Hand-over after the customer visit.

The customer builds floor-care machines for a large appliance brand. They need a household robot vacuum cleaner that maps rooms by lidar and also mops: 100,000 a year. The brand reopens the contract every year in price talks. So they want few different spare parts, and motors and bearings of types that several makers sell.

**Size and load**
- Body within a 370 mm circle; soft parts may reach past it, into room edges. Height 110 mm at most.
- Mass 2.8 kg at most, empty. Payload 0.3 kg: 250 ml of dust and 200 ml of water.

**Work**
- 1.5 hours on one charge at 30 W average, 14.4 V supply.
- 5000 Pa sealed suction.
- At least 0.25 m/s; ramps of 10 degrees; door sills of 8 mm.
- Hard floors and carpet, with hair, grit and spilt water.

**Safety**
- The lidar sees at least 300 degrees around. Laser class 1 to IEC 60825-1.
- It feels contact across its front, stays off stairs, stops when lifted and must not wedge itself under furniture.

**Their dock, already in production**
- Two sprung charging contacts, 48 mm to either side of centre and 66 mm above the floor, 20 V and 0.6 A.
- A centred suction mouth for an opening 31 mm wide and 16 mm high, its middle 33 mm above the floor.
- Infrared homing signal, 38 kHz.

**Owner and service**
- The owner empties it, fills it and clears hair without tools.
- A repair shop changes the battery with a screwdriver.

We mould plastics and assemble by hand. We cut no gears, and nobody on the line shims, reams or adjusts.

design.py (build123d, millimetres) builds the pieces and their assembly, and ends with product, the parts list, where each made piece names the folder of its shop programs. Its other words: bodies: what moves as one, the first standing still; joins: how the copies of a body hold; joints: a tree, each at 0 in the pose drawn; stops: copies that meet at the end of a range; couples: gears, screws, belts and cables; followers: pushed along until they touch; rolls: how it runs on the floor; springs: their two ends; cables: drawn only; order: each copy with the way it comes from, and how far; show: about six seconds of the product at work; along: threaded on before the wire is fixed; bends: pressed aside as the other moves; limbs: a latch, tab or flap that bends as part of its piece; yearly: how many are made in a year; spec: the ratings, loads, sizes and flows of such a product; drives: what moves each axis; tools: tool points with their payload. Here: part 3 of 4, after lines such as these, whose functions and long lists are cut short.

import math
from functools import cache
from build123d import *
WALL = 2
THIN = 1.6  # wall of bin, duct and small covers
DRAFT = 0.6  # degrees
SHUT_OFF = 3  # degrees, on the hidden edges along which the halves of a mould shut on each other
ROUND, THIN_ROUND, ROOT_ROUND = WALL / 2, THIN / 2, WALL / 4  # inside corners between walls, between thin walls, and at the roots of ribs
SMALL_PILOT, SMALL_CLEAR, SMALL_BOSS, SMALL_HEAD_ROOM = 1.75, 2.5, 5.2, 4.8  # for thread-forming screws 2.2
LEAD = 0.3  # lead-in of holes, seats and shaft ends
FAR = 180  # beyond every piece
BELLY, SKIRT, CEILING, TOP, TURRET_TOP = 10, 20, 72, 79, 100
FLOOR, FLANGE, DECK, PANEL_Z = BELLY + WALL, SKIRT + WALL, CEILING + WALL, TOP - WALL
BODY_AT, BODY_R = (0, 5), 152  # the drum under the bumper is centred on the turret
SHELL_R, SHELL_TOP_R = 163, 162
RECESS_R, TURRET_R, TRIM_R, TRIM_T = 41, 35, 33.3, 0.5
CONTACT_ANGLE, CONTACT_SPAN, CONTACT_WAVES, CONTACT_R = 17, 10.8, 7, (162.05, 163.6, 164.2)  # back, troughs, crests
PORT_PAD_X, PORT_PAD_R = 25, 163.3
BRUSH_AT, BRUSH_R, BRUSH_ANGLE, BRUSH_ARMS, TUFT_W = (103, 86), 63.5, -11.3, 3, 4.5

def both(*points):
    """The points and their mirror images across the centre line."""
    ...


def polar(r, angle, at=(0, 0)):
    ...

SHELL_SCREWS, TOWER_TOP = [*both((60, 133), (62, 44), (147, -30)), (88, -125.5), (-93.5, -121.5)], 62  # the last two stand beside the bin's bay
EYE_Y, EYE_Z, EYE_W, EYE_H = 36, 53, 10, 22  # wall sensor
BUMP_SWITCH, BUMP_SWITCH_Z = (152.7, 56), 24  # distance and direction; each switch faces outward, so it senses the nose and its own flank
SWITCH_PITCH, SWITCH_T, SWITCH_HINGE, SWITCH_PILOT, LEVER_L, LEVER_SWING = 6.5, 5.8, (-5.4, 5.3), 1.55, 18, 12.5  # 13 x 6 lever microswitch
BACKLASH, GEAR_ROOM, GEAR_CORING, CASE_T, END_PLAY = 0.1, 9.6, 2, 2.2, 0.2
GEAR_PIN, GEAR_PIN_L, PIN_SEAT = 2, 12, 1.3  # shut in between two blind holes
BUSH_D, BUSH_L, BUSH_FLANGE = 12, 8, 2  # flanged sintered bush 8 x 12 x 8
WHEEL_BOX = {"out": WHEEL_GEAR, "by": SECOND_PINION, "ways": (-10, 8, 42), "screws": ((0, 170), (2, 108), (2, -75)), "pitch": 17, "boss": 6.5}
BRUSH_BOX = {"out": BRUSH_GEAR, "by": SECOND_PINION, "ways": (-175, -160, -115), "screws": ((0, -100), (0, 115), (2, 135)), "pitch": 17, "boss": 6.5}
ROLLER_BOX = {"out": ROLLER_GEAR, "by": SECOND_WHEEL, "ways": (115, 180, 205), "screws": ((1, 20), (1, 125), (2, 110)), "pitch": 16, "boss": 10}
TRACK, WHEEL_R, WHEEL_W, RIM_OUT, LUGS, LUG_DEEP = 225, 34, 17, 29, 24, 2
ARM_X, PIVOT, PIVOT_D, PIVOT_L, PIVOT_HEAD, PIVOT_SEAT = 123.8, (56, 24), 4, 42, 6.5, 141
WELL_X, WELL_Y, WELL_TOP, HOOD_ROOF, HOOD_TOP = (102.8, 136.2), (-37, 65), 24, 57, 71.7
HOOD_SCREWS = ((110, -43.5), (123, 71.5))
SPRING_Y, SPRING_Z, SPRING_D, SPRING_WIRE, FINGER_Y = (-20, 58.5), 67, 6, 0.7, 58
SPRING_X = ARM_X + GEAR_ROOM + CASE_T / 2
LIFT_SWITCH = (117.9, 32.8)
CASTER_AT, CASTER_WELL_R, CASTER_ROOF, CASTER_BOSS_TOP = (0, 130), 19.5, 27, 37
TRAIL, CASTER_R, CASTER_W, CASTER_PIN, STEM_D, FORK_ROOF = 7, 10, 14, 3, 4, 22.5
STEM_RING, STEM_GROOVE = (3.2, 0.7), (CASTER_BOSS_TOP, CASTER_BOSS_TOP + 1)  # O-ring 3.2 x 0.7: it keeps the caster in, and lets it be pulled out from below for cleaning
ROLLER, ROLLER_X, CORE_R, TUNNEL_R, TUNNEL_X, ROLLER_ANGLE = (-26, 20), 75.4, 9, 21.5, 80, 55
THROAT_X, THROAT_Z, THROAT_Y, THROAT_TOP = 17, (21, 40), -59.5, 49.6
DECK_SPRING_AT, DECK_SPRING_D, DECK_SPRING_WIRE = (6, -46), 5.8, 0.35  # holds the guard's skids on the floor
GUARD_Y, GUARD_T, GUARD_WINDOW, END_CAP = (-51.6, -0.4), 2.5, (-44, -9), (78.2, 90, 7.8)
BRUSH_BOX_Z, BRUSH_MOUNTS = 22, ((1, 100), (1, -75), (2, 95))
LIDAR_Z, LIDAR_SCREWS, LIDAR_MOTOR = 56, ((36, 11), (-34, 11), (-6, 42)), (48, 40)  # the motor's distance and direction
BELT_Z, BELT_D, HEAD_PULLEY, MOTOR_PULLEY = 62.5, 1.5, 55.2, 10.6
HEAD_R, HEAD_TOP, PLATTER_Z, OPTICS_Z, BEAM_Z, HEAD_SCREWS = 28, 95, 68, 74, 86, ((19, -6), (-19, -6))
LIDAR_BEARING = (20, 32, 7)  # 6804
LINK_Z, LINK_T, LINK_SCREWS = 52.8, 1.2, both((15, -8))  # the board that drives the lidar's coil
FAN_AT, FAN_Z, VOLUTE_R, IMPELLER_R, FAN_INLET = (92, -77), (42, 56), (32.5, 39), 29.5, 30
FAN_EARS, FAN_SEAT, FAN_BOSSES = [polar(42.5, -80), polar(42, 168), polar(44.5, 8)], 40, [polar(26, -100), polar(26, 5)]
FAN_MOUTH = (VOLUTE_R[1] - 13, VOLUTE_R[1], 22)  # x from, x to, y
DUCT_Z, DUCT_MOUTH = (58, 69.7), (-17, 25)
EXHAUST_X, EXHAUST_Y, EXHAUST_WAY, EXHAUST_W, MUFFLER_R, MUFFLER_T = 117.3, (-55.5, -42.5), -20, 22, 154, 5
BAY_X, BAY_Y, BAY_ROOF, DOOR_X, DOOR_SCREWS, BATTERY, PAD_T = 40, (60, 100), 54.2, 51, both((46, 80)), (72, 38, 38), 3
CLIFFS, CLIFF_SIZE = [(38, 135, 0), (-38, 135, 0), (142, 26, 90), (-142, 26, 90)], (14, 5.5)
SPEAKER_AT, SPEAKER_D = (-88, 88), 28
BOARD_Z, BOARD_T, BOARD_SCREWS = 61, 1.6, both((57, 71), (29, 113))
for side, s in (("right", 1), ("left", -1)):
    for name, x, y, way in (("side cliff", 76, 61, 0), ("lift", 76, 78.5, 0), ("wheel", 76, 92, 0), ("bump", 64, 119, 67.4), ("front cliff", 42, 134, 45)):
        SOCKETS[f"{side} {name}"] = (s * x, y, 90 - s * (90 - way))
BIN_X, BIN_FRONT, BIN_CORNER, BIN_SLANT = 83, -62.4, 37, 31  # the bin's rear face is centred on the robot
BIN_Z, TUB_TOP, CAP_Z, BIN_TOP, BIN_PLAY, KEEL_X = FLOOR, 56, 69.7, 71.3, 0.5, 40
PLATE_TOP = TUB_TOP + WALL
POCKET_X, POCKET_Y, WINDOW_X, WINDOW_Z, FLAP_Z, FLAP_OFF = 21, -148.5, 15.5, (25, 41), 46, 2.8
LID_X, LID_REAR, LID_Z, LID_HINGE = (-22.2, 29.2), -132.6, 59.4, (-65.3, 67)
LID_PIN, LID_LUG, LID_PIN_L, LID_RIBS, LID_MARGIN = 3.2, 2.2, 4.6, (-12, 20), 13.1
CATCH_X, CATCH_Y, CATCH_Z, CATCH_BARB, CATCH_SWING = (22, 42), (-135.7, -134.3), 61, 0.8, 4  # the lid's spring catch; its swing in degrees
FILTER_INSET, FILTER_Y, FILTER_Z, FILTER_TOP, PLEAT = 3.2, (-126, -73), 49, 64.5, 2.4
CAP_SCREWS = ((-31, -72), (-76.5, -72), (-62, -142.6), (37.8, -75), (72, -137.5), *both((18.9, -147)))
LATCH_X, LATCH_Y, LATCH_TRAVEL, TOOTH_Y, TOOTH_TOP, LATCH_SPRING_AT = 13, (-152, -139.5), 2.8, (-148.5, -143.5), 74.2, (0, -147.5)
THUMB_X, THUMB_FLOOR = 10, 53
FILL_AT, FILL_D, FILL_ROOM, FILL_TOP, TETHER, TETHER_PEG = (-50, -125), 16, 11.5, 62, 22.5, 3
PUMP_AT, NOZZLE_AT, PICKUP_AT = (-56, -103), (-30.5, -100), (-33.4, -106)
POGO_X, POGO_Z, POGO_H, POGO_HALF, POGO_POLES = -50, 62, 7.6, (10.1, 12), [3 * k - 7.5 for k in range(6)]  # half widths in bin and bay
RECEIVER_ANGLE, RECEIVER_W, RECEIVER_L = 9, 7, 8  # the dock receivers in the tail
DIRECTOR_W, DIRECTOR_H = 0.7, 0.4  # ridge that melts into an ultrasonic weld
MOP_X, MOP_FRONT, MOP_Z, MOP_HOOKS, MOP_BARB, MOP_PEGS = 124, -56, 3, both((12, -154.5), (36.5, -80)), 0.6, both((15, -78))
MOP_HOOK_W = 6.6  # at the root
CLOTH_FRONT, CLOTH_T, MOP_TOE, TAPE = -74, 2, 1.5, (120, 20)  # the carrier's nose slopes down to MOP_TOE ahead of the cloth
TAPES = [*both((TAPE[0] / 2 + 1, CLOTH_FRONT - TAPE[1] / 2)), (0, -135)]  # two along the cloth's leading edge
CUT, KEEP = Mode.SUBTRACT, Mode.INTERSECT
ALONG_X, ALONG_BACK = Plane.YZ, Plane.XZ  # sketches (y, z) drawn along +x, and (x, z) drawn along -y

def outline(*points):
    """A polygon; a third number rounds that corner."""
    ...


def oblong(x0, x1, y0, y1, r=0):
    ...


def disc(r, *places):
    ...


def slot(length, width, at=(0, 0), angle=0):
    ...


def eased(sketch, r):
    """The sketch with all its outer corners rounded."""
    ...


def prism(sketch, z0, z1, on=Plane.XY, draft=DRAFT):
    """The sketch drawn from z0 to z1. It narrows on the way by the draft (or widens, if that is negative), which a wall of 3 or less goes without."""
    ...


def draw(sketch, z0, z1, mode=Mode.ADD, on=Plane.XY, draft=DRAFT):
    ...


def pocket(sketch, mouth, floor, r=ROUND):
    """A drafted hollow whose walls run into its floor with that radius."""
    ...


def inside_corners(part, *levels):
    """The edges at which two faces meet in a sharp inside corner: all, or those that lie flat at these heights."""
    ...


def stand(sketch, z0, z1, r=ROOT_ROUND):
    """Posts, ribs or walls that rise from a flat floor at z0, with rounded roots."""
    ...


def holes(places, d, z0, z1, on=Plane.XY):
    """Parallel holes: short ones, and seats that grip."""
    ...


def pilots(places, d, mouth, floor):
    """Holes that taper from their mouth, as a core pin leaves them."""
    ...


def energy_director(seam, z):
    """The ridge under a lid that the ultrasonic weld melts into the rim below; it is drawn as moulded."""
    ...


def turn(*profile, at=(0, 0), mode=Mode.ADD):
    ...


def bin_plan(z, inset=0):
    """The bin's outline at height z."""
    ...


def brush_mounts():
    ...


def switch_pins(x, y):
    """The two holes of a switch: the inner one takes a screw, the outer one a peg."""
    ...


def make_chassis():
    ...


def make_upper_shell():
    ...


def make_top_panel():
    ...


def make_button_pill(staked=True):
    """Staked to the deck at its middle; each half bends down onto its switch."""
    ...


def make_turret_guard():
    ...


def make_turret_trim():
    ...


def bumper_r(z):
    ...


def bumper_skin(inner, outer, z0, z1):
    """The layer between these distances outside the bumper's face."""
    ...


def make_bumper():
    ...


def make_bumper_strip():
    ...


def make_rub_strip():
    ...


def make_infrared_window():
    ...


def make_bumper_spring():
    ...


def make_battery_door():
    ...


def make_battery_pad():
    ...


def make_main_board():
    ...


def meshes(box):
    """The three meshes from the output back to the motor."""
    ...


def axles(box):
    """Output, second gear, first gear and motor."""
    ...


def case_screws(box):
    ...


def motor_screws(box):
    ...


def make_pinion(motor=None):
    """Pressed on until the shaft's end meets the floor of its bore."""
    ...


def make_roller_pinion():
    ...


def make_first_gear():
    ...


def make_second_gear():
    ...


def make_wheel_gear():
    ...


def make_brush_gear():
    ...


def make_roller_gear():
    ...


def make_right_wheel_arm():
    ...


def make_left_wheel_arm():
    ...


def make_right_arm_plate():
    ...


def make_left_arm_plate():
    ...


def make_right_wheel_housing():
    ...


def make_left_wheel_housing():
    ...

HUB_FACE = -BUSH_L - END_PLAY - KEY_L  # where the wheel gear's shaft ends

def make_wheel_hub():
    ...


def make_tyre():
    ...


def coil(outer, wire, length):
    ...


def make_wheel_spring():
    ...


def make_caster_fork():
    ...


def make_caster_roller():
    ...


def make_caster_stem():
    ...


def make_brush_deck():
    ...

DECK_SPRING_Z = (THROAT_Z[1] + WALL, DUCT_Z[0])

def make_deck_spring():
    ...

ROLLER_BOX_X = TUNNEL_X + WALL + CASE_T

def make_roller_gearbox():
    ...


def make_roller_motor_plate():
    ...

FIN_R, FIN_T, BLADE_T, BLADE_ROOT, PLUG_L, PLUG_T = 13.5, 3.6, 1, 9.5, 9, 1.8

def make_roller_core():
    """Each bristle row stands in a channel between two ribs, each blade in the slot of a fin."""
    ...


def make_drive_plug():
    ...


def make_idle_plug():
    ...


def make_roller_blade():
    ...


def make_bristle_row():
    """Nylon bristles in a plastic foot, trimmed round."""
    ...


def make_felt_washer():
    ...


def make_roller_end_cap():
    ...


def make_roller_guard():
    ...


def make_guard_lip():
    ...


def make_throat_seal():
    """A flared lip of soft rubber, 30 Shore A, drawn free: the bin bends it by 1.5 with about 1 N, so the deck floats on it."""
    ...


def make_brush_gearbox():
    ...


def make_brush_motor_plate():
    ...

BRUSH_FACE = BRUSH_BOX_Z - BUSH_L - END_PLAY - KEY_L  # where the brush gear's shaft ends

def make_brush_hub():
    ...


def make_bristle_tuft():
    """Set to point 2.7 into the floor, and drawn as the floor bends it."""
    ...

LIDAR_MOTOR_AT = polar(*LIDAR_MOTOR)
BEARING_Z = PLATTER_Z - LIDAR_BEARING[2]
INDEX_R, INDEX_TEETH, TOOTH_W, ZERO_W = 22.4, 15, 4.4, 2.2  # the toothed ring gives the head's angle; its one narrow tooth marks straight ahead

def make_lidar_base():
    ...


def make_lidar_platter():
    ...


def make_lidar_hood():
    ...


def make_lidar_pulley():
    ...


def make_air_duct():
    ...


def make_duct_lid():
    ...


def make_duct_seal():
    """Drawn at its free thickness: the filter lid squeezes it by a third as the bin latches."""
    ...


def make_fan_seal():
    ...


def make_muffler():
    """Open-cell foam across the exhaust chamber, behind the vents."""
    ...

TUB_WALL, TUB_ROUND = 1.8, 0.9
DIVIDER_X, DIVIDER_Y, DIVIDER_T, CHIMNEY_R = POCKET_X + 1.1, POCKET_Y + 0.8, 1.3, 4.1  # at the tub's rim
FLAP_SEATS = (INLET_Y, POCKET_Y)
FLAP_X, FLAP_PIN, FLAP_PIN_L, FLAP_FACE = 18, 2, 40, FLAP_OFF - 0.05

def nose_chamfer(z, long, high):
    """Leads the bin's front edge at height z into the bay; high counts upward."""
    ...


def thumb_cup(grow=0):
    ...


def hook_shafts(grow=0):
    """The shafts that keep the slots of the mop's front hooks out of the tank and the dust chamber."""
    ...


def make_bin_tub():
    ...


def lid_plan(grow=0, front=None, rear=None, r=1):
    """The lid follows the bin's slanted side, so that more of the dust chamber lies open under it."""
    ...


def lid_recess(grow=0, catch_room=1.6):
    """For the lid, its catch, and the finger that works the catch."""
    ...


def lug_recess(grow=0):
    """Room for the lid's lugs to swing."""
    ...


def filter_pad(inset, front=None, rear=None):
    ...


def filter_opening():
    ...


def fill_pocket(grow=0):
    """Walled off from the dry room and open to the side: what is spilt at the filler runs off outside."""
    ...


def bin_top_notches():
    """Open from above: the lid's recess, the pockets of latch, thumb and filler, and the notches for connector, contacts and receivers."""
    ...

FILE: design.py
def weld_seams():
    """Along the middle of the tub's rim, its inner walls, the chimney and the shafts."""
    half, inside = DIRECTOR_W / 2, bin_plan(TUB_TOP, TUB_WALL / 2)
    corner = oblong(-DIVIDER_X, DIVIDER_X + half, -FAR, DIVIDER_Y + half) - oblong(-DIVIDER_X, DIVIDER_X - half, -FAR, DIVIDER_Y - half)
    return [bin_plan(TUB_TOP, TUB_WALL / 2 - half) - bin_plan(TUB_TOP, TUB_WALL / 2 + half) - thumb_cup(0.2), (oblong(-DIVIDER_X - half, half - DIVIDER_X, -FAR, 0) + corner) & inside,
            disc(3.35 + half, NOZZLE_AT) - disc(3.35 - half, NOZZLE_AT), hook_shafts(0.7 + half) - hook_shafts(0.7 - half)]


def make_bin_top():
    """Welded on the tub. Over its plate lies a dry room for pump and wires."""
    with BuildPart() as top:
        draw(bin_plan(PLATE_TOP), TUB_TOP, PLATE_TOP)
        draw(bin_plan(CAP_Z), CAP_Z, PLATE_TOP)
        draw(thumb_cup() & bin_plan(TUB_TOP), TUB_TOP, THUMB_FLOOR - THIN)
        dry_room = bin_plan(CAP_Z, THIN) - lug_recess(THIN + 0.2) - fill_pocket(THIN) - oblong(-LATCH_X - 2.1, LATCH_X + 2.1, -FAR, LATCH_Y[1] + 1.7, 1.5)
        add(pocket(eased(dry_room, 0.95), CAP_Z, PLATE_TOP, THIN_ROUND), mode=CUT)
        add(bin_top_notches(), mode=CUT)
        for s in (1, -1):
            draw(oblong(s * (LATCH_X - 1), s * (LATCH_X + 0.7), -FAR, LATCH_Y[0] - 2) & disc(SHELL_TOP_R - THIN - 0.2), CAP_Z, PLATE_TOP, CUT)
        draw(bin_plan(TUB_TOP, TUB_WALL + 0.1) - bin_plan(TUB_TOP, TUB_WALL + 1.3) - oblong(-POCKET_X - 3, POCKET_X + 3, -FAR, 0), TUB_TOP, TUB_TOP - 1.2)  # tongue that locates the weld
        draw(filter_opening(), TUB_TOP, PLATE_TOP, CUT)
        for seam in weld_seams():
            energy_director(seam, TUB_TOP)
        # filler neck, and the peg for the plug's tether
        peg = (FILL_AT[0] - TETHER, FILL_AT[1])
        stand(disc(FILL_D / 2 + THIN, FILL_AT) + disc(2.1, peg), PLATE_TOP, FILL_TOP)
        draw(disc(TETHER_PEG / 2, peg), FILL_TOP, FILL_TOP + 3.5)
        pilots([FILL_AT], FILL_D, FILL_TOP, TUB_TOP)
        holes([MOP_HOOKS[3]], 2.5, TUB_TOP, PLATE_TOP)  # the dry room drains down the hook's shaft
        holes([NOZZLE_AT, PICKUP_AT], 3.7, TUB_TOP, PLATE_TOP)  # the tubes seal in these
        stand(disc(SMALL_BOSS / 2, *CAP_SCREWS), PLATE_TOP, CAP_Z - 2.6)
        pilots(CAP_SCREWS, SMALL_PILOT, CAP_Z - 2.6, CAP_Z - 10.6)
        draw(disc(1.6, LATCH_SPRING_AT), PLATE_TOP, PLATE_TOP + 2.5)  # seats the latch spring
        for x, high in ((-18.4, 6), (13.1, 3)):  # the pump's end stops
            draw(oblong(PUMP_AT[0] + x, PUMP_AT[0] + x + 1.3, PUMP_AT[1] - 2, PUMP_AT[1] + 2), PLATE_TOP, PLATE_TOP + high)
        for s in (1, -1):  # posts behind the connector, and those that hold the flaps' pins down
            draw(oblong(POGO_X + s * (POGO_HALF[0] - 0.3), POGO_X + s * (POGO_HALF[0] + 1.5), BIN_FRONT - 6.4, BIN_FRONT - 4.3), PLATE_TOP, CAP_Z - 2)
            for seat in FLAP_SEATS:
                draw(oblong(s * (FLAP_X + 0.4), s * (FLAP_X + 2), seat - FLAP_OFF - 0.85, seat - FLAP_OFF + 0.85), TUB_TOP, FLAP_Z + FLAP_PIN / 2 + 0.05)
        for x in (-12, 8):  # the pump's cradle
            for s in (1, -1):
                draw(oblong(PUMP_AT[0] + x, PUMP_AT[0] + x + 4, PUMP_AT[1] + s * 5.9, PUMP_AT[1] + s * 7.4), PLATE_TOP, PLATE_TOP + 7)
        # notches for the lid's pins
        draw(slot(10, LID_PIN + 0.2, (LID_HINGE[0], LID_HINGE[1] + 4.9 - LID_PIN / 2), 90), LID_X[0] - LID_PIN_L - 0.4, LID_X[1] + LID_PIN_L + 0.4, CUT, ALONG_X, 0)
    return top.part


def make_bin_cap():
    with BuildPart() as cap:
        latch = oblong(-6.5, 6.5, TOOTH_Y[0] - 0.4, TOOTH_Y[1] + 0.4) + oblong(-THUMB_X, THUMB_X, -FAR, LATCH_Y[0] - 4)
        draw(bin_plan(BIN_TOP) - lid_recess(catch_room=0.3) - latch - fill_pocket(), CAP_Z, BIN_TOP)
        add(nose_chamfer(BIN_TOP, 1.2, -0.6), mode=CUT)
        draw(disc(3.8, *CAP_SCREWS), CAP_Z, CAP_Z - 2.6)
        holes(CAP_SCREWS, SMALL_HEAD_ROOM, CAP_Z - 0.8, BIN_TOP)
        holes(CAP_SCREWS, SMALL_CLEAR, CAP_Z - 2.6, CAP_Z)
        for x in (LID_X[0] - LID_PIN_L + 1, LID_X[1] + LID_PIN_L - 1):  # hold the lid's pins down
            draw(oblong(x - 0.8, x + 0.8, LID_HINGE[0] - 1.4, LID_HINGE[0] + 1.4), CAP_Z, LID_HINGE[1] + LID_PIN / 2 + 0.15)
    return cap.part


def lid_outlet():
    return oblong(*DUCT_MOUTH, DUCT_Z[0] + 3.4, BIN_TOP - 2.8, 1)


def lid_inside(inset=0):
    return lid_plan(-THIN - inset)


def barb_flanks():
    y = CATCH_Y[0]
    return prism(oblong(CATCH_X[0] + 0.1, CATCH_X[0] + 6, y - 2, y + 1), CATCH_Z, CAP_Z - 0.05, draft=SHUT_OFF)


def catch_barb():
    y, z = CATCH_Y[0], CAP_Z - 0.05
    side = outline((y + 0.5, z), (y - CATCH_BARB, z), (y - CATCH_BARB + 0.01, z - 0.6), (y - 0.1, z - 2.6), (y, CATCH_Z), (y + 0.5, CATCH_Z))
    return prism(side, CATCH_X[0], CATCH_X[0] + 7, ALONG_X, 0) & barb_flanks()


def make_filter_lid():
    with BuildPart() as lid:
        draw(lid_plan(r=1.5), LID_Z, BIN_TOP)
        add(nose_chamfer(BIN_TOP, 1.2, -0.6), mode=CUT)
        y, z = LID_HINGE
        lug = disc(1.7, LID_HINGE) + outline((y - 1.7, z), (y + 0.2, LID_Z), (y + 2.4, LID_Z), (y + 1.7, z))  # meets the cap, beside its screws, when the lid stands open
        draw(lug, LID_X[0] - LID_LUG, LID_X[1] + LID_LUG, on=ALONG_X, draft=0)
        draw(disc(LID_PIN / 2, LID_HINGE), LID_X[0] - LID_PIN_L, LID_X[1] + LID_PIN_L, on=ALONG_X, draft=0)
        draw(lid_inside(), LID_Z, BIN_TOP - THIN, CUT)
        fillet(inside_corners(lid.part, BIN_TOP - THIN), THIN_ROUND)
        for x in (-6, 13, 32):  # hold the filter down
            draw(oblong(x - 0.75, x + 0.75, *FILTER_Y) & filter_pad(0.5), BIN_TOP - THIN, FILTER_TOP)
        fillet(inside_corners(lid.part, BIN_TOP - THIN), THIN_ROUND)
        draw(lid_outlet(), 60, 66, CUT, ALONG_BACK, 0)
        # the catch's barb lies under the cap and keeps the seal squeezed; a finger presses it forward with 3 N
        draw(oblong(CATCH_X[0], CATCH_X[1] + 1, *CATCH_Y) + oblong(CATCH_X[1], CATCH_X[1] + WALL, CATCH_Y[0], LID_REAR + 1), CATCH_Z, BIN_TOP)
        add(catch_barb())
    return lid.part


FRAME_WALL, FRAME_LEDGE = 1.25, 3
FILTER_LAYERS = (FILTER_Z + 1.5, FILTER_Z + 1.9, FILTER_Z + 4.9, FILTER_TOP)  # mesh, foam and HEPA pack lie between these heights


def make_filter_frame():
    ribs = [oblong(x - 0.8, x + 0.8, *FILTER_Y) for x in (-2, 15)] + [oblong(-FAR, FAR, y - 0.8, y + 0.8) for y in (-91, -108)]
    with BuildPart() as frame:
        draw(lid_inside(-0.04), LID_Z, LID_Z + THIN)
        draw(filter_pad(0), LID_Z, FILTER_Z)
        draw(filter_pad(0), LID_Z + THIN, FILTER_TOP)
        draw(filter_pad(FRAME_WALL), FILTER_TOP, FILTER_LAYERS[0], CUT)
        fillet(inside_corners(frame.part), FRAME_WALL / 2)
        draw(filter_pad(FRAME_LEDGE) - ribs, FILTER_Z, FILTER_LAYERS[0], CUT)
    return frame.part


def make_filter_mesh():
    with BuildPart() as mesh:
        draw(filter_pad(1.9), *FILTER_LAYERS[:2])
    return mesh.part


def make_filter_foam():
    with BuildPart() as foam:
        draw(filter_pad(1), *FILTER_LAYERS[1:3])  # larger than the frame, so that no dust passes its edge
    return foam.part


def make_hepa_filter():
    """21 pleats with 227 cm2 of paper."""
    low, high = FILTER_LAYERS[2:]
    with BuildSketch() as pleats:
        for k in range(41):  # open to each side in turn
            y, mouth, fold = FILTER_Y[1] - 2.9 - PLEAT / 2 * k, *((high, low + 0.5) if k % 2 else (low, high - 0.5))
            add(outline((y - PLEAT / 3, mouth), (y + PLEAT / 3, mouth), (y, fold)))
    with BuildPart() as pack:
        draw(filter_pad(1.4), low, high, draft=0)
        add(prism(pleats.sketch, -FAR, FAR, ALONG_X, 0) & prism(filter_pad(2.2, FILTER_Y[1], FILTER_Y[0]), low, high, draft=0), mode=CUT)
    return pack.part


def make_lid_seal():
    with BuildPart() as seal:
        draw(lid_plan(0, BIN_FRONT - 1.2) - filter_opening(), 0, 2.2)
    return seal.part


def make_bin_flap():
    """Hangs on its pin at the origin; its face seals toward +y."""
    face, reach = FLAP_FACE, FLAP_Z - WINDOW_Z[0] + 2
    with BuildPart() as flap:
        draw(oblong(0.3 - FLAP_X, FLAP_X - 0.3, -reach, -3, 1), -face, THIN - face, on=ALONG_BACK)
        for s in (1, -1):
            draw(disc(2.3) + outline((0, 0), (2.3, 0), (face, -3), (face, -5), (face - THIN, -5), (-0.8, -2)), s * (FLAP_X - 3.2), s * (FLAP_X - 0.3), on=ALONG_X)
        for x in (0.6, 2.5):  # the spring's leg lies between these lugs
            draw(oblong(x - 0.55, x + 0.55, -9, -6.5), THIN - face, 0.3, on=ALONG_BACK)
        holes([(0, 0)], FLAP_PIN + 0.15, -FLAP_X, FLAP_X, ALONG_X)
    return flap.part


FLAP_SPRING = {"wire": 0.4, "r": 1.5, "coils": 6, "pitch": 0.5, "legs": (8, 9), "slants": (29.7, 14.9)}
INLET_SPRING = FLAP_SPRING | {"wire": 0.25, "slants": (30.6, 15.3)}  # shuts the inlet however the bin is held, and yields to 50 Pa


def make_flap_spring(size=FLAP_SPRING):
    """A torsion spring round the flap's pin: one leg stands against the wall above, the other lies on the flap."""
    wire, r, pitch, (up, down) = size["wire"], size["r"], size["pitch"], size["legs"]
    angle = sum(size["slants"])
    high = pitch * (size["coils"] + angle / 360)
    with BuildPart() as spring:
        draw(disc(r + wire / 2 + 0.02) - disc(r - wire / 2 - 0.02), -wire / 2 - 0.02, high + wire / 2 + 0.02, draft=0)  # the coils
        draw(disc(wire / 2, (r, 0)), 0, up, on=ALONG_BACK, draft=0)
        with Locations(Rot(0, 0, angle)):
            draw(disc(wire / 2, (r, high)), 0, -down, on=ALONG_BACK, draft=0)
    return spring.part


def make_inlet_spring():
    return make_flap_spring(INLET_SPRING)


LEDGE_Z = THUMB_FLOOR + LATCH_TRAVEL + 0.2


def make_bin_latch():
    low, (rear, front) = PLATE_TOP + LATCH_TRAVEL, LATCH_Y
    with BuildPart() as latch:
        draw(oblong(-LATCH_X, LATCH_X, rear, front, 1), low, CAP_Z)
        # the thumb ledge hangs on an apron, which also lengthens the guide
        half = THUMB_X - 0.3
        draw(oblong(-half, half, rear - 2, rear + 1), low, low + THIN)
        draw(oblong(-half, half, rear - 2.1, rear - 0.3), LEDGE_Z, low)
        draw(oblong(-half, half, -FAR, rear - 1) & disc(PORT_PAD_R), LEDGE_Z, LEDGE_Z + THIN)
        tooth = outline((TOOTH_Y[0], CAP_Z), (TOOTH_Y[0] + 0.06, TOOTH_TOP), (TOOTH_Y[0] + 1.2, TOOTH_TOP), (TOOTH_Y[1], CEILING - 0.6), (TOOTH_Y[1], CAP_Z))
        add(prism(tooth, -7, 7, ALONG_X, 0) & prism(oblong(-6, 6, rear, front), CAP_Z, TOOTH_TOP + 1))
        draw(oblong(THIN - LATCH_X, LATCH_X - THIN, rear + THIN, front - THIN) - (disc(4, LATCH_SPRING_AT) - disc(2.8, LATCH_SPRING_AT)) - oblong(-0.6, 0.6, LATCH_SPRING_AT[1] + 3.4, front), low, CAP_Z - 0.9, CUT)
    return latch.part


LATCH_SPRING = (5, 0.45, CAP_Z - 0.9 - PLATE_TOP)  # outside, wire, fitted length


def make_latch_spring():
    return coil(*LATCH_SPRING)


VENT_D = 0.8  # lets air into the tank as the pump empties it


def make_fill_plug():
    r, z = FILL_D / 2, FILL_TOP
    with BuildPart() as plug:
        turn((0, z + THIN), (r + THIN, z + THIN), (r + THIN, z), (r + 0.2, z), (r + 0.2, z - 4), (r - 0.5, z - 6), (r - 1.8, z - 6), (r - 1.7, z - 0.4), (0, z - 0.4))
        draw(oblong(-7, 7, z + 1, BIN_TOP - 0.3, 2) + oblong(-7, 7, z + 1, z + 4), -1.2, 1.2, on=ALONG_X)  # pull tab
        draw(oblong(-TETHER, -r, -2, 2), z, z + 1)
        draw(disc(3.4, (-TETHER, 0)), z, z + 3)
        holes([(-TETHER, 0)], TETHER_PEG - 0.4, z, z + 3)
        holes([(r / 2, 0)], VENT_D, z - 1, z + THIN)
    return plug.part


def make_charge_contact():
    """A corrugated pad; the tee on its back drops into the bin's wall."""
    back, trough, crest = CONTACT_R
    step, start = CONTACT_SPAN / CONTACT_WAVES, -90 - CONTACT_SPAN / 2
    with BuildPart() as contact:
        with BuildSketch(mode=Mode.PRIVATE) as plan:
            with BuildLine():
                for k in range(CONTACT_WAVES):
                    ThreePointArc(polar(trough, start + k * step), polar(crest, start + (k + 0.5) * step), polar(trough, start + (k + 1) * step))
                Line(polar(trough, start), polar(back, start))
                Line(polar(trough, start + CONTACT_SPAN), polar(back, start + CONTACT_SPAN))
                ThreePointArc(polar(back, start), polar(back, -90), polar(back, start + CONTACT_SPAN))
            make_face()
            add(oblong(-8.9, 8.9, -back - 0.3, 2.4 - back))
            add(oblong(-11, 11, 2.3 - back, 4.1 - back))
            fillet(plan.vertices(), 0.3)
        draw(Pos(0, back) * plan.sketch, 0, CAP_Z - 0.1 - POGO_Z, draft=0)
    return contact.part


def mop_plan(inset=0, front=None, r=12):
    with BuildSketch() as plan:
        Circle(SHELL_R - inset)
        add(oblong(inset - MOP_X, MOP_X - inset, -FAR, front or MOP_FRONT - inset), mode=KEEP)
        fillet(plan.vertices().sort_by(Axis.Y)[-2:], r - inset)
    return plan.sketch

def under_mop(lift=0):
    """All that lies under the carrier: its nose rides up over sills and shields the cloth's edge."""
    crest, toe = BELLY - 1.4 + lift, CLOTH_FRONT + WALL
    slope = (crest - lift - MOP_TOE) / (MOP_FRONT - toe)
    foot = [(toe + (MOP_Z - MOP_TOE) / slope, MOP_Z + lift)] if lift else [(toe, MOP_TOE), (CLOTH_FRONT + 0.3, MOP_TOE), (CLOTH_FRONT + 0.3, MOP_Z)]
    return prism(outline((FAR, -FAR), (FAR, crest), (MOP_FRONT, crest), *foot, (-2 * FAR, MOP_Z + lift), (-2 * FAR, -FAR)), -FAR, FAR, ALONG_X, 0)


MOP_DRIPS = [(x, NOZZLE_AT[1]) for x in range(-100, 101, 40)]
DRIP_D, DRIP_COLLAR = 2, 4.2


def make_mop_carrier():
    top, catch, y = MOP_Z + TUB_WALL, BIN_Z + TUB_WALL, NOZZLE_AT[1]
    with BuildPart() as carrier:
        draw(mop_plan(), MOP_TOE, BELLY - 0.6)
        add([under_mop(), pocket(eased(mop_plan(THIN), 4), BELLY, top, ROOT_ROUND) - under_mop(TUB_WALL)], mode=CUT)
        draw(slot(212, 9.4, (0, y)) - slot(209.4, 6.8, (0, y)), top, top + 3)
        draw(disc(DRIP_COLLAR / 2, *MOP_DRIPS), top, top + 1)  # the trough fills to these collars, and then all six holes drip alike
        draw(disc(DRIP_COLLAR / 2, *MOP_DRIPS), MOP_Z, CLOTH_T)  # spouts touch the cloth, which draws the water out of them
        draw(disc(DRIP_D / 2, *MOP_DRIPS), top + 1, CLOTH_T, CUT)
        stand(disc(3.05, *MOP_PEGS), top, BIN_Z)  # take the drag
        draw(disc(1.67, *MOP_PEGS), BIN_Z, top, CUT)
        for x, y in MOP_HOOKS:
            s = math.copysign(1, x)
            hook = outline((x + s * 0.12, top), (x, catch), (x + s * MOP_BARB, catch + MOP_BARB), (x + s * MOP_BARB, catch + 1), (x - s * 0.3, catch + 2.7), (x - s * 1.2, catch + 2.7), (x - s * 1.45, top))  # ramps of 45 degrees let go by hand
            add(prism(hook, -y - 4, -y + 4, ALONG_BACK, 0) & prism(oblong(x - 3, x + 3, y - MOP_HOOK_W / 2, y + MOP_HOOK_W / 2), top, catch + 3, draft=SHUT_OFF))
            draw(oblong(x + s * 0.12, x + s * 2, y - 3.4, y + 3.4), MOP_Z, top, CUT)
    return carrier.part


def make_mop_cloth():
    with BuildPart() as cloth:
        draw(mop_plan(0.5, CLOTH_FRONT, 3), 0, CLOTH_T)
    return cloth.part


def make_tape():
    """One half of the hook and loop tape."""
    with BuildPart() as tape:
        draw(oblong(-TAPE[0] / 2, TAPE[0] / 2, -TAPE[1] / 2, TAPE[1] / 2, 1), 0, (MOP_Z - CLOTH_T) / 2)
    return tape.part


# ======== bought parts ========
def make_screw(d, length, head, high, point):
    with BuildPart() as screw:
        turn((0, -length), (d / 2 - point / 2.8, -length), (d / 2, point - length), (d / 2, 0), (head / 2, 0), (head / 2, high / 2), (head / 3, high), (0, high))
        draw(oblong(-d / 2, d / 2, -d / 8, d / 8) + oblong(-d / 8, d / 8, -d / 2, d / 2), high, high / 2, CUT)
    return screw.part


def make_tapping_screw(d, length):
    return make_screw(d, length, *{2.9: (5.5, 2.4), 2.2: (4.2, 1.8), 2: (3.8, 1.65)}[d], 0.8 * d)


def make_dowel(d, length):
    with BuildPart() as dowel:
        draw(disc(d / 2), 0, length, draft=0)
        chamfer(dowel.edges().filter_by(GeomType.CIRCLE), d / 10)
    return dowel.part


def make_ring(bore, outside, width):
    """A bearing ring, a coil or a magnet disc."""
    with BuildPart() as ring:
        draw(disc(outside / 2) - disc(bore / 2), 0, width, draft=0)
    return ring.part


def make_bearing(bore, outside, width):
    split = bore + 0.32 * (outside - bore)
    return make_ring(bore, split, width), make_ring(split + 0.1, outside, width)


def make_bush():
    r = BUSH_D / 2
    with BuildPart() as bush:
        turn((4 + LEAD, 0), (r + WALL, 0), (r + WALL, BUSH_FLANGE), (r, BUSH_FLANGE), (r, BUSH_L - LEAD), (r - LEAD, BUSH_L), (4, BUSH_L), (4, LEAD))
    return bush.part


def make_arm_shaft():
    r = PIVOT_D / 2
    with BuildPart() as shaft:
        turn((0, -PIVOT_L), (r - 0.8, -PIVOT_L), (r, 1.5 - PIVOT_L), (r, 0), (PIVOT_HEAD / 2, 0), (PIVOT_HEAD / 2, 1, 0.4), (0, 1))
    return shaft.part


def make_o_ring(bore, cord):
    with BuildPart() as ring:
        Torus((bore + cord) / 2, cord / 2)
    return ring.part


# can, its length, boss, its height, shaft, its length, screw pitch, thread
WHEEL_MOTOR, ROLLER_MOTOR = (24.4, 30.8, 6.5, 2, 2, 7.5, 17, 2.5), (27.7, 37.8, 10, 2, 2.3, 9, 16, 2.5)
BRUSH_MOTOR, TURRET_MOTOR = (32, 19.5, 6.5, 2, 2, 7.5, 17, 2.5), (24.4, 12.3, 6, 1.2, 2, 8.5, 17, 2)
TAIL = 6.8  # behind the wheel motor's can


def make_motor(size):
    """The front face lies on z = 0, the screws along x."""
    can, length, boss, boss_h, shaft, _, pitch, thread = size
    with BuildPart() as motor:
        turn((0, boss_h), (boss / 2, boss_h), (boss / 2, 0), (can / 2, 0, 0.9), (can / 2, 2.5 - length), (can / 2 - 0.5, 2.5 - length), (can / 2 - 0.5, -length), (3.5, -length), (3.5, -length - 1.5), (0, -length - 1.5))
        for s in (1, -1):  # terminals
            draw(oblong(s * can / 3 - 0.2, s * can / 3 + 0.2, -1.2, 1.2), -length, -length - 2)
        holes([(0, 0)], shaft + 0.04, -length - 2 if size == WHEEL_MOTOR else 2 - length, boss_h)
        holes(both((pitch / 2, 0)), thread, -4, 0)
    return motor.part


def make_motor_shaft(size):
    with BuildPart() as shaft:
        draw(disc(size[4] / 2), -size[1] - TAIL if size == WHEEL_MOTOR else 2.2 - size[1], size[5], draft=0)
        chamfer(shaft.edges().sort_by(Axis.Z)[-1], 0.2)
    return shaft.part


def make_encoder_board():
    """On the wheel motor's terminals, with the Hall sensor beside the magnet disc and the socket."""
    back = -WHEEL_MOTOR[1] - 2
    with BuildPart() as board:
        draw(disc(11.5) - disc(4), back, back - 1.2)
        draw(oblong(-2, 2, -9.2, -7.6), back - 1.2, back - 4.2)
        draw(oblong(-5, 5, 7.4, 11), back - 1.2, back - 5.2, draft=0)
    return board.part


def volute_r(angle):
    return VOLUTE_R[0] + (VOLUTE_R[1] - VOLUTE_R[0]) * (angle - 30) / 330


def make_fan_housing():
    """Volute, motor can and driver board of the blower; the air enters on top."""
    low, high = FAN_Z
    def spiral(inset):
        with BuildSketch() as plan:
            with BuildLine():
                wall = Spline(*[polar(volute_r(a) - inset, a) for a in range(30, 361, 15)])
                Line(wall @ 1, wall @ 0)
            make_face()
            add(oblong(FAN_MOUTH[0] + inset, FAN_MOUTH[1] - inset, 0, FAN_MOUTH[2] + inset))
            Circle(VOLUTE_R[0] - inset - 0.3)
        return plan.sketch
    with BuildPart() as fan:
        draw(spiral(0), low, high, draft=0)
        for x, y in FAN_EARS:
            draw(slot(18, 9, polar(math.hypot(x, y) - 4.5, angle := math.degrees(math.atan2(y, x))), angle), low, low + WALL)
        draw(disc(17), low, low - 13, draft=0)
        draw(oblong(-18, 18, -14, 20, 6), low - 13, low - 14.6)
        draw(disc(SMALL_BOSS / 2, *FAN_BOSSES), high, DUCT_Z[0])
        draw(spiral(1.4), low + 1.4, high - 2.6, CUT, draft=0)
        holes([(0, 0)], FAN_INLET, high - 3, high)
        holes([(0, 0)], 3.1, low - 11, low + 2)
        holes(FAN_EARS, 5.4, low, low + WALL)
        holes(FAN_BOSSES, SMALL_PILOT, high - 3, DUCT_Z[0])
    return fan.part


def make_fan_impeller():
    low, high = FAN_Z[0] + 2.2, FAN_Z[1] - 3.4
    with BuildSketch() as vane:
        SlotArc(Edge.make_three_point_arc(polar(14, 0), polar(23, -30), polar(IMPELLER_R - 0.6, -52)), 1)
    with BuildPart() as impeller:
        turn((0, low - 12), (1.5, low - 12), (1.5, low), (IMPELLER_R, low), (IMPELLER_R, low + 1), (8, low + 1), (2, low + 5), (0, low + 5))
        with PolarLocations(0, 9):
            draw(vane.sketch, low + 1, high - 1, draft=0)
        draw(disc(IMPELLER_R) - disc(FAN_INLET / 2), high - 1, high)
    return impeller.part


def make_fan_mount():
    with BuildPart() as mount:
        turn((1.5, 0), (3.7, 0), (3.7, 2), (2.7, 2), (2.7, 4), (3.7, 4), (3.7, 6), (1.5, 6))
    return mount.part


def make_battery():
    """Four 18650 cells and their protection board in a shrunk sleeve."""
    length, wide, high = BATTERY
    with BuildPart() as pack:
        draw(oblong(-wide / 2, wide / 2, 0, high, 9.4), -length / 2, length / 2, on=ALONG_X, draft=0)
        fillet(pack.faces().filter_by(Axis.X).edges(), 1)
    return pack.part


def make_switch_case():
    with BuildPart() as case:
        draw(oblong(-6.4, 6.4, -1.5, 5, 0.4), -SWITCH_T / 2, SWITCH_T / 2, draft=0)
        for x in (-5.08, 0, 5.08):  # terminals
            draw(oblong(x - 0.25, x + 0.25, -5, -1.5), -0.6, 0.6)
        holes(switch_pins(0, 0), 2.1, -SWITCH_T / 2, SWITCH_T / 2)
        holes([SWITCH_HINGE], 1.3, -1.7, 1.7)
    return case.part


def make_switch_lever():
    with BuildPart() as lever:
        with Locations(Location((*SWITCH_HINGE, 0), LEVER_SWING)):
            draw(disc(0.6) + oblong(0, LEVER_L, -0.15, 0.15), -1.6, 1.6, draft=0)
    return lever.part


def make_cliff_sensor():
    (long, wide), top = (CLIFF_SIZE[0] / 2 - 0.05, CLIFF_SIZE[1] / 2 - 0.05), WELL_TOP
    with BuildPart() as sensor:
        draw(oblong(-long, long, -wide, wide), top, top - 6)
        draw(oblong(-long - 1.6, long + 1.6, -wide, wide), top, top + 1.5)
        draw(oblong(-4, 4, -2, 2), top + 1.5, top + 6, draft=0)  # socket
        draw(disc(1.5, *both((3.5, 0))), top - 6, top - 7.5)  # emitter and receiver
    return sensor.part


EYE_X = math.sqrt(bumper_r(EYE_Z) ** 2 - EYE_Y ** 2)
EYE_SOCKET = (EYE_X - 4.6, EYE_Y, EYE_Z - EYE_H / 2 - 6)


def make_wall_sensor():
    face, (x, y, z) = EYE_X, EYE_SOCKET
    with BuildPart() as sensor:
        add(prism(slot(EYE_H - 0.2, EYE_W - 0.2, (EYE_Y, EYE_Z), 90), face - 6, FAR, ALONG_X, 0) & bumper_skin(-8, -0.3, SKIRT, TOP))
        add(prism(slot(EYE_H + 3, EYE_W + 3, (EYE_Y, EYE_Z), 90), face - 6, FAR, ALONG_X, 0) & bumper_skin(-8, -WALL - 0.08, SKIRT, TOP))
        draw(oblong(x - 1.4, x + 1.4, y - 3.5, y + 3.5), z, z + 7, draft=0)  # socket
        holes([(EYE_Y, EYE_Z + 5), (EYE_Y, EYE_Z - 5)], 5, face - 1.6, FAR, ALONG_X)
    return sensor.part


def make_speaker():
    with BuildPart() as speaker:
        turn((0, 1.6), (5, 1.8), (12, 0.6), (12, 0), (SPEAKER_D / 2, 0), (SPEAKER_D / 2, 1.2), (11, 3.2), (6.75, 3.2), (6.75, 5), (0, 5))
        draw(oblong(-2.8, 2.8, 7.4, 10.2), 3.2, 3.9)  # terminals
    return speaker.part


def make_optics():
    """The rotating board with the laser and the line camera, and the receiving coil under it."""
    with BuildPart() as optics:
        draw(disc(HEAD_R - 3.4), OPTICS_Z, OPTICS_Z + 1.2)
        draw(oblong(-17, 17, 0, 9, 1), OPTICS_Z + 1.2, HEAD_TOP - 2.6, draft=0)
        draw(disc(3.2, (-12, BEAM_Z)) + disc(5, (10, BEAM_Z)), -9, -20, on=ALONG_BACK, draft=0)
        draw(disc(9) - disc(4), OPTICS_Z, OPTICS_Z - 3)
        holes(HEAD_SCREWS, SMALL_CLEAR, OPTICS_Z, OPTICS_Z + 1.2)
    return optics.part


LINK_SOCKET = (8, 8, LINK_Z - 2)


def make_link_board():
    x, y, _ = LINK_SOCKET
    with BuildPart() as board:
        draw(oblong(-19, 19, -12, y, 2), LINK_Z, LINK_Z + LINK_T)
        draw(oblong(x - 4, x + 4, y - 5, y), LINK_Z, LINK_Z - 4, draft=0)
        draw(oblong(-9, -4, -6, -2), LINK_Z, LINK_Z - 1.5)
        turn((0, LINK_Z + LINK_T), (1.5, LINK_Z + LINK_T), (1.5, PLATTER_Z + 1, 1.4), (0, PLATTER_Z + 1))
        holes(LINK_SCREWS, SMALL_CLEAR, LINK_Z, LINK_Z + LINK_T)
    return board.part


def make_dock_receiver():
    """An infrared receiver deep in a hood; its groove straddles the bin's rear wall."""
    half, face, top = RECEIVER_W / 2, -SHELL_TOP_R, CAP_Z - 0.1
    with BuildPart() as receiver:
        for wide, y0, y1 in ((half, face - 0.1, face + RECEIVER_L), (half + 1, face - 0.9, face - 0.05), (half + 1.5, face + 1.85, face + 3.3)):
            draw(oblong(-wide, wide, y0, y1), POGO_Z, top, draft=0)
        holes([(0, (POGO_Z + top) / 2)], 4, -face + 1, -face - 4, ALONG_BACK)
    return receiver.part


def make_index_sensor():
    foot = LIDAR_Z + WALL
    with BuildPart() as sensor:
        draw(oblong(-2, 2, -2.8, 2.8), foot, foot + 6, draft=0)
        draw(oblong(-2, 2, -1.3, 1.3), foot + 2.5, foot + 6, CUT, draft=0)
        draw(disc(2), foot, LIDAR_Z - 1)
    return sensor.part


def make_belt():
    small, large, apart = MOTOR_PULLEY / 2, HEAD_PULLEY / 2, LIDAR_MOTOR[0]
    leave = math.degrees(math.acos((large - small) / apart))
    a, b = polar(large, leave), polar(small, leave, (apart, 0))
    with BuildPart() as belt:
        with BuildLine() as middle:
            Line(a, b)
            ThreePointArc(b, (apart + small, 0), (b[0], -b[1]))
            Line((b[0], -b[1]), (a[0], -a[1]))
            ThreePointArc((a[0], -a[1]), (-large, 0), a)
        with BuildSketch(Plane((*a, 0), z_dir=(b[0] - a[0], b[1] - a[1], 0))):
            Circle(BELT_D / 2)
        sweep(path=middle.wire())
    return belt.part


PUMP_AXIS, TUBE_D = 6, 4


def make_pump():
    with BuildPart() as pump:
        draw(disc(6, (0, 5.75)) & oblong(-6, 6, 0, 11.5), -17, 1, on=ALONG_X, draft=0)
        draw(oblong(-5.9, 5.9, 0, 11.5, 1), 1, 13, on=ALONG_X, draft=0)
        draw(disc(1.25, *both((3, PUMP_AXIS))), 13, 17, on=ALONG_X, draft=0)  # inlet and outlet
        holes(both((3, PUMP_AXIS)), 1.6, 8, 17, ALONG_X)
        draw(slot(9, 4, (0, PUMP_AXIS)), 6, 9, CUT, ALONG_X, 0)
    return pump.part


def make_tube(at, foot):
    """Silicone tube from a nozzle of the pump, down through the bin's plate."""
    x, z = at[0], PLATE_TOP + PUMP_AXIS
    with BuildPart() as tube:
        with BuildLine() as path:
            FilletPolyline((PUMP_AT[0] + 13.5, at[1], z), (x, at[1], z), (x, at[1], foot), radius=PUMP_AXIS - 0.5)
        with BuildSketch(Plane((x, at[1], foot))):
            Circle(TUBE_D / 2)
            Circle(TUBE_D / 4, mode=CUT)
        sweep(path=path.wire())
    return tube.part


def make_connector(half, wall, pins):
    """Half of the six-pole connector; its flange lies behind a wall, and its face lies on y = 0. The pins stand 2 proud when free, and are drawn pressed in."""
    with BuildPart() as block:
        draw(oblong(-half, half, 0, wall), 0, POGO_H, draft=0)
        draw(oblong(-half - 1.5, half + 1.5, wall, wall + 2.5), -1.5, POGO_H, draft=0)
        if pins:
            draw(disc(0.8, *[(x, POGO_H / 2) for x in POGO_POLES]), 0, pins, on=ALONG_BACK)
    return block.part


# ======== places ========
def down(places, z):
    return [Pos(x, y, z) for x, y in places]


def up(places, z):
    return [Pos(x, y, z) * Rot(180, 0, 0) for x, y in places]


def across(x, y, z, way=1):
    """A frame whose z runs along x: to the right (way 1) or to the left."""
    return Plane((x, y, z), x_dir=(0, way, 0), z_dir=(way, 0, 0)).location


def backward(x, y, z):
    return Plane((x, y, z), x_dir=(1, 0, 0), z_dir=(0, -1, 0)).location


class Gearbox:
    """The places of a gearbox's parts, with each pair of gears turned into mesh; hand -1 is the mirrored box."""

    def __init__(self, box, frame, hand=1, angle=0):
        at = lambda point, z=0, turn_by=0: frame * Location((hand * point[0], point[1], z), turn_by)
        ways, points, angles = [way if hand > 0 else 180 - way for way in box["ways"]], axles(box), [angle]
        for (driven, driver), way in zip(meshes(box), ways):
            angles.append(way + 180 - 180 / driver[1] + (way - angles[-1]) * driven[1] / driver[1])
        self.frame, self.axis = frame, list(Plane(frame).z_dir)
        self.out, self.second, self.first = (at(points[k], 0, angles[k]) for k in range(3))
        self.pinion, self.motor = at(points[3], END_PLAY, angles[3]), at(points[3], -CASE_T, ways[2] + 90)
        self.pins = [at(point, -PIN_SEAT) for point in points[1:3]]
        self.motor_screws = [at(point) for point in motor_screws(box)]
        self.case_screws = [at(point, -CASE_T) * Rot(180, 0, 0) for point in case_screws(box)]
        self.ratios = [-driven[1] / driver[1] for driven, driver in meshes(box)]


SIDES = (1, -1)  # right, left
ARMS = [Gearbox(WHEEL_BOX, across(s * ARM_X, 0, WHEEL_R, s), s) for s in SIDES]
BRUSH_DRIVE = Gearbox(BRUSH_BOX, Pos(*BRUSH_AT, BRUSH_BOX_Z + CASE_T + GEAR_ROOM) * Rot(180, 0, 0), angle=-BRUSH_ANGLE)
ROLLER_DRIVE = Gearbox(ROLLER_BOX, across(-ROLLER_BOX_X, *ROLLER, -1), angle=-ROLLER_ANGLE)
GEARBOXES = [*ARMS, BRUSH_DRIVE, ROLLER_DRIVE]
SWITCHES = [Rot(0, 0, s * (BUMP_SWITCH[1] - 90)) * Pos(0, BUMP_SWITCH[0], BUMP_SWITCH_Z + SWITCH_T / 2) * Rot(0, 90 + 90 * s, 0) for s in SIDES]
SWITCHES += [Pos(s * LIFT_SWITCH[0], LIFT_SWITCH[1], HOOD_ROOF + WALL + SWITCH_T / 2) * Rot(0, 90 - 90 * s, 0) for s in SIDES]
FLAPS = [(0, seat - FLAP_OFF, FLAP_Z) for seat in FLAP_SEATS]
LIDAR, FAN, CASTER, BRUSH = Pos(*BODY_AT), Pos(*FAN_AT), Pos(*CASTER_AT), Pos(*BRUSH_AT) * Rot(0, 0, BRUSH_ANGLE)
TURRET_DRIVE = LIDAR * Location((*LIDAR_MOTOR_AT, LIDAR_Z), LIDAR_MOTOR[1] + 90)
BATTERY_AT = (0, sum(BAY_Y) / 2, FLOOR + WALL)

if __name__ == "__main__":
    screw, long_screw, switch_screw = make_tapping_screw(2.9, 9.5), make_tapping_screw(2.9, 13), make_tapping_screw(2, 10)
    small_screw, case_screw = make_tapping_screw(2.2, 6.5), make_tapping_screw(2.2, 9.5)
    motor_screw, turret_screw = make_screw(2.5, 5, 5, 2.1, 0.3), make_screw(2, 4, 4, 1.6, 0.25)
    first_gear, second_gear, wheel_gear, pinion, gear_pin = make_first_gear(), make_second_gear(), make_wheel_gear(), make_pinion(), make_dowel(GEAR_PIN, GEAR_PIN_L)
    wheel_motor, wheel_shaft, encoder, magnet = make_motor(WHEEL_MOTOR), make_motor_shaft(WHEEL_MOTOR), make_encoder_board(), make_ring(2, 13, 2.4)
    tyre, wheel_spring, arm_shaft, bush = make_tyre(), make_wheel_spring(), make_arm_shaft(), make_bush()
    switch, lever, cliff, pad, mount = make_switch_case(), make_switch_lever(), make_cliff_sensor(), make_battery_pad(), make_fan_mount()
    blade, bristles, felt, tuft, tape = make_roller_blade(), make_bristle_row(), make_felt_washer(), make_bristle_tuft(), make_tape()
    flap, flap_pin, contact, receiver = make_bin_flap(), make_dowel(FLAP_PIN, FLAP_PIN_L), make_charge_contact(), make_dock_receiver()
    drive_rings, idle_rings, lidar_rings = make_bearing(8, 16, 5), make_bearing(3, 7, 3), make_bearing(*LIDAR_BEARING)
    roller, flange_x = Pos(0, *ROLLER) * Rot(ROLLER_ANGLE, 0, 0), ROLLER_X + PLUG_T

    assembly = Compound(children=[
        Pos() * make_chassis(),  # Chassis-1
        Pos() * make_upper_shell(),  # Upper shell-1
        Pos() * make_top_panel(),  # Top panel-1
        Pos() * make_button_pill(),  # Button pill-1
        LIDAR * make_turret_guard(),  # Turret guard-1
        Pos(*BODY_AT, TURRET_TOP - TRIM_T) * make_turret_trim(),  # Turret trim-1
        Pos() * make_bumper(),  # Bumper-1
        Pos() * make_bumper_strip(),  # Bumper strip-1
        Pos() * make_rub_strip(),  # Rub strip-1
        Pos() * make_infrared_window(),  # Infrared window-1
        Pos() * make_wall_sensor(),  # Wall sensor-1
        Pos() * make_bumper_spring(),  # Bumper spring-1
        *[place * switch for place in SWITCHES],  # Switch
        *[place * lever for place in SWITCHES],  # Switch lever
        *[Location((x, y, 0), angle) * cliff for x, y, angle in CLIFFS],  # Cliff sensor
        Pos(*SPEAKER_AT, FLOOR + 1.5) * make_speaker(),  # Speaker-1
        Pos(0, 0, BOARD_Z) * make_main_board(),  # Main board-1
        Pos(*BATTERY_AT) * make_battery(),  # Battery-1
        *[Location((*BATTERY_AT[:2], z), angle) * pad for z in (FLOOR - 0.2, BAY_ROOF - PAD_T) for angle in (0, 180)],  # Battery pad
        Pos() * make_battery_door(),  # Battery door-1
        # wheel modules and gears
        ARMS[0].frame * make_right_wheel_arm(),  # Right wheel arm-1
        ARMS[1].frame * make_left_wheel_arm(),  # Left wheel arm-1
        ARMS[0].frame * make_right_arm_plate(),  # Right arm plate-1
        ARMS[1].frame * make_left_arm_plate(),  # Left arm plate-1
        Pos() * make_right_wheel_housing(),  # Right wheel housing-1
        Pos() * make_left_wheel_housing(),  # Left wheel housing-1
        *[arm.motor * wheel_motor for arm in ARMS],  # Wheel motor
        *[arm.motor * wheel_shaft for arm in ARMS],  # Wheel motor shaft
        *[arm.motor * encoder for arm in ARMS],  # Encoder board
        *[arm.motor * Pos(0, 0, -WHEEL_MOTOR[1] - TAIL + 0.3) * magnet for arm in ARMS],  # Encoder magnet
        *[box.pinion * pinion for box in GEARBOXES[:3]],  # Pinion
        *[box.first * first_gear for box in GEARBOXES],  # First gear
        *[box.second * second_gear for box in GEARBOXES],  # Second gear
        *[place * gear_pin for box in GEARBOXES for place in box.pins],  # Gear pin
        *[arm.out * wheel_gear for arm in ARMS],  # Wheel gear
        *[arm.frame * Pos(0, 0, -BUSH_L) * bush for arm in ARMS],  # Bush
        *[arm.out * make_wheel_hub() for arm in ARMS],  # Wheel hub
        *[arm.out * tyre for arm in ARMS],  # Tyre
        *[across(s * PIVOT_SEAT, *PIVOT, s) * arm_shaft for s in SIDES],  # Arm shaft
        *[backward(s * SPRING_X, SPRING_Y[1], SPRING_Z) * wheel_spring for s in SIDES],  # Wheel spring
        CASTER * make_caster_fork(),  # Caster fork-1
        CASTER * make_caster_stem(),  # Caster stem-1
        CASTER * Pos(0, 0, sum(STEM_GROOVE) / 2) * make_o_ring(*STEM_RING),  # Caster ring-1
        CASTER * across(0, -TRAIL, CASTER_R) * make_caster_roller(),  # Caster roller-1
        CASTER * across(-10, -TRAIL, CASTER_R) * make_dowel(CASTER_PIN, 20),  # Caster pin-1
        # brush deck
        Pos() * make_brush_deck(),  # Brush deck-1
        ROLLER_DRIVE.frame * make_roller_gearbox(),  # Roller gearbox-1
        ROLLER_DRIVE.frame * make_roller_motor_plate(),  # Roller motor plate-1
        ROLLER_DRIVE.motor * make_motor(ROLLER_MOTOR),  # Roller motor-1
        ROLLER_DRIVE.motor * make_motor_shaft(ROLLER_MOTOR),  # Roller motor shaft-1
        ROLLER_DRIVE.pinion * make_roller_pinion(),  # Roller pinion-1
        ROLLER_DRIVE.out * make_roller_gear(),  # Roller gear-1
        ROLLER_DRIVE.frame * Pos(0, 0, -5) * drive_rings[0],  # Drive bearing inner-1
        ROLLER_DRIVE.frame * Pos(0, 0, -5) * drive_rings[1],  # Drive bearing outer-1
        roller * make_roller_core(),  # Roller core-1
        roller * across(-ROLLER_X, 0, 0) * make_drive_plug(),  # Drive plug-1
        across(ROLLER_X, *ROLLER, -1) * make_idle_plug(),  # Idle plug-1
        across(ROLLER_X - PLUG_L + 2, *ROLLER) * make_dowel(3, 14),  # Roller pin-1
        *[roller * Rot(angle, 0, 0) * Pos(0, 0, -BLADE_T / 2) * blade for angle in (0, 180)],  # Roller blade
        *[roller * Rot(angle, 0, 0) * bristles for angle in (0, 180)],  # Bristle row
        *[across(s * flange_x, *ROLLER, s) * felt for s in SIDES],  # Felt washer
        across(END_CAP[0], *ROLLER) * make_roller_end_cap(),  # Roller end cap-1
        across(END_CAP[0], *ROLLER) * idle_rings[0],  # Idle bearing inner-1
        across(END_CAP[0], *ROLLER) * idle_rings[1],  # Idle bearing outer-1
        Pos() * make_roller_guard(),  # Roller guard-1
        backward(0, GUARD_WINDOW[0] + BLADE_T, 0) * make_guard_lip(),  # Guard lip-1
        backward(0, THROAT_Y + 0.1, 0) * make_throat_seal(),  # Throat seal-1
        Pos(*DECK_SPRING_AT, DECK_SPRING_Z[0]) * make_deck_spring(),  # Deck spring-1
        # side brush
        BRUSH_DRIVE.frame * make_brush_gearbox(),  # Brush gearbox-1
        BRUSH_DRIVE.frame * make_brush_motor_plate(),  # Brush motor plate-1
        BRUSH_DRIVE.motor * make_motor(BRUSH_MOTOR),  # Brush motor-1
        BRUSH_DRIVE.motor * make_motor_shaft(BRUSH_MOTOR),  # Brush motor shaft-1
        BRUSH_DRIVE.out * make_brush_gear(),  # Brush gear-1
        BRUSH_DRIVE.frame * Pos(0, 0, GEAR_ROOM + CASE_T + BUSH_L) * Rot(180, 0, 0) * bush,  # Bush-3
        BRUSH * make_brush_hub(),  # Brush hub-1
        *[BRUSH * Rot(0, 0, 360 * k / BRUSH_ARMS) * tuft for k in range(BRUSH_ARMS)],  # Bristle tuft
        # lidar
        LIDAR * make_lidar_base(),  # Lidar base-1
        LIDAR * Pos(0, 0, BEARING_Z) * lidar_rings[0],  # Lidar bearing inner-1
        LIDAR * Pos(0, 0, BEARING_Z) * lidar_rings[1],  # Lidar bearing outer-1
        LIDAR * make_lidar_platter(),  # Lidar platter-1
        LIDAR * make_optics(),  # Lidar optics-1
        LIDAR * make_lidar_hood(),  # Lidar hood-1
        LIDAR * Pos(0, 0, PLATTER_Z) * make_ring(8, 18, 2),  # Lidar coil-1
        LIDAR * make_link_board(),  # Lidar link board-1
        LIDAR * Pos(0, -INDEX_R) * make_index_sensor(),  # Index sensor-1
        TURRET_DRIVE * make_motor(TURRET_MOTOR),  # Lidar motor-1
        TURRET_DRIVE * make_motor_shaft(TURRET_MOTOR),  # Lidar motor shaft-1
        LIDAR * Pos(*LIDAR_MOTOR_AT, BELT_Z) * make_lidar_pulley(),  # Lidar pulley-1
        LIDAR * Location((0, 0, BELT_Z), LIDAR_MOTOR[1]) * make_belt(),  # Lidar belt-1
        # suction
        FAN * make_fan_housing(),  # Fan-1
        FAN * make_fan_impeller(),  # Fan impeller-1
        *[FAN * place * mount for place in down(FAN_EARS, FAN_SEAT)],  # Fan mount
        FAN * Pos(0, 0, FAN_Z[1]) * make_fan_seal(),  # Fan seal-1
        Rot(0, 0, EXHAUST_WAY) * across(MUFFLER_R, 0, 0) * make_muffler(),  # Muffler-1
        Pos() * make_air_duct(),  # Air duct-1
        Pos() * make_duct_lid(),  # Duct lid-1
        backward(0, THROAT_Y + 0.05, 0) * make_duct_seal(),  # Duct seal-1
        Pos(POGO_X, BIN_FRONT + BIN_PLAY, POGO_Z) * make_connector(POGO_HALF[1] - 0.07, 1.7, 0.6),  # Bay connector-1
        # bin and mop
        Pos() * make_bin_tub(),  # Bin tub-1
        Pos() * make_bin_top(),  # Bin top-1
        Pos() * make_bin_cap(),  # Bin cap-1
        Pos() * make_filter_lid(),  # Filter lid-1
        Pos() * make_filter_frame(),  # Filter frame-1
        Pos() * make_filter_mesh(),  # Filter mesh-1
        Pos() * make_filter_foam(),  # Filter foam-1
        Pos() * make_hepa_filter(),  # HEPA filter-1
        Pos(0, 0, PLATE_TOP) * make_lid_seal(),  # Lid seal-1
        *[Pos(*at) * Rot(-DRAFT, 0, 0) * flap for at in FLAPS],  # Bin flap
        *[across(-FLAP_PIN_L / 2, *at[1:]) * flap_pin for at in FLAPS],  # Flap pin
        across(-1.5, *FLAPS[0][1:]) * Rot(0, 0, 180 - INLET_SPRING["slants"][0]) * make_inlet_spring(),  # Inlet spring-1
        across(-1.5, *FLAPS[1][1:]) * Rot(0, 0, 180 - FLAP_SPRING["slants"][0]) * make_flap_spring(),  # Flap spring-1
        Pos() * make_bin_latch(),  # Bin latch-1
        Pos(*LATCH_SPRING_AT, PLATE_TOP) * make_latch_spring(),  # Latch spring-1
        Pos(*FILL_AT) * make_fill_plug(),  # Fill plug-1
        Pos(*PUMP_AT, PLATE_TOP) * make_pump(),  # Water pump-1
        Pos() * make_tube(PICKUP_AT, BIN_Z + TUB_WALL + 1.5),  # Suction tube-1
        Pos() * make_tube(NOZZLE_AT, BELLY - 1),  # Delivery tube-1
        Location((POGO_X, BIN_FRONT - 0.1, POGO_Z), 180) * make_connector(POGO_HALF[0] - 0.05, 1.65, 0),  # Bin connector-1
        *[Rot(0, 0, s * CONTACT_ANGLE) * Pos(0, -CONTACT_R[0], POGO_Z) * contact for s in SIDES],  # Charge contact
        *[Rot(0, 0, s * RECEIVER_ANGLE) * receiver for s in SIDES],  # Dock receiver
        Pos() * make_mop_carrier(),  # Mop carrier-1
        *[place * tape for place in down(TAPES, (MOP_Z + CLOTH_T) / 2)],  # Hook tape
        *[place * tape for place in down(TAPES, CLOTH_T)],  # Loop tape
        Pos() * make_mop_cloth(),  # Mop cloth-1
        # screws
        *[place * screw for place in up(SHELL_SCREWS, TOWER_TOP - WALL)],  # Shell screw
        *[place * screw for place in down(both(*HOOD_SCREWS), WELL_TOP + WALL) + down(brush_mounts(), BRUSH_BOX_Z + CASE_T) + down(LIDAR_SCREWS, LIDAR_Z + WALL)],  # Module screw
        *[place * screw for place in [arm.frame * Pos(0, 0, HUB_FACE - WALL) * Rot(180, 0, 0) for arm in ARMS] + up([BRUSH_AT], BRUSH_FACE - WALL)],  # Axle screw
        *[place * screw for place in down(BOARD_SCREWS, BOARD_Z + BOARD_T)],  # Board screw
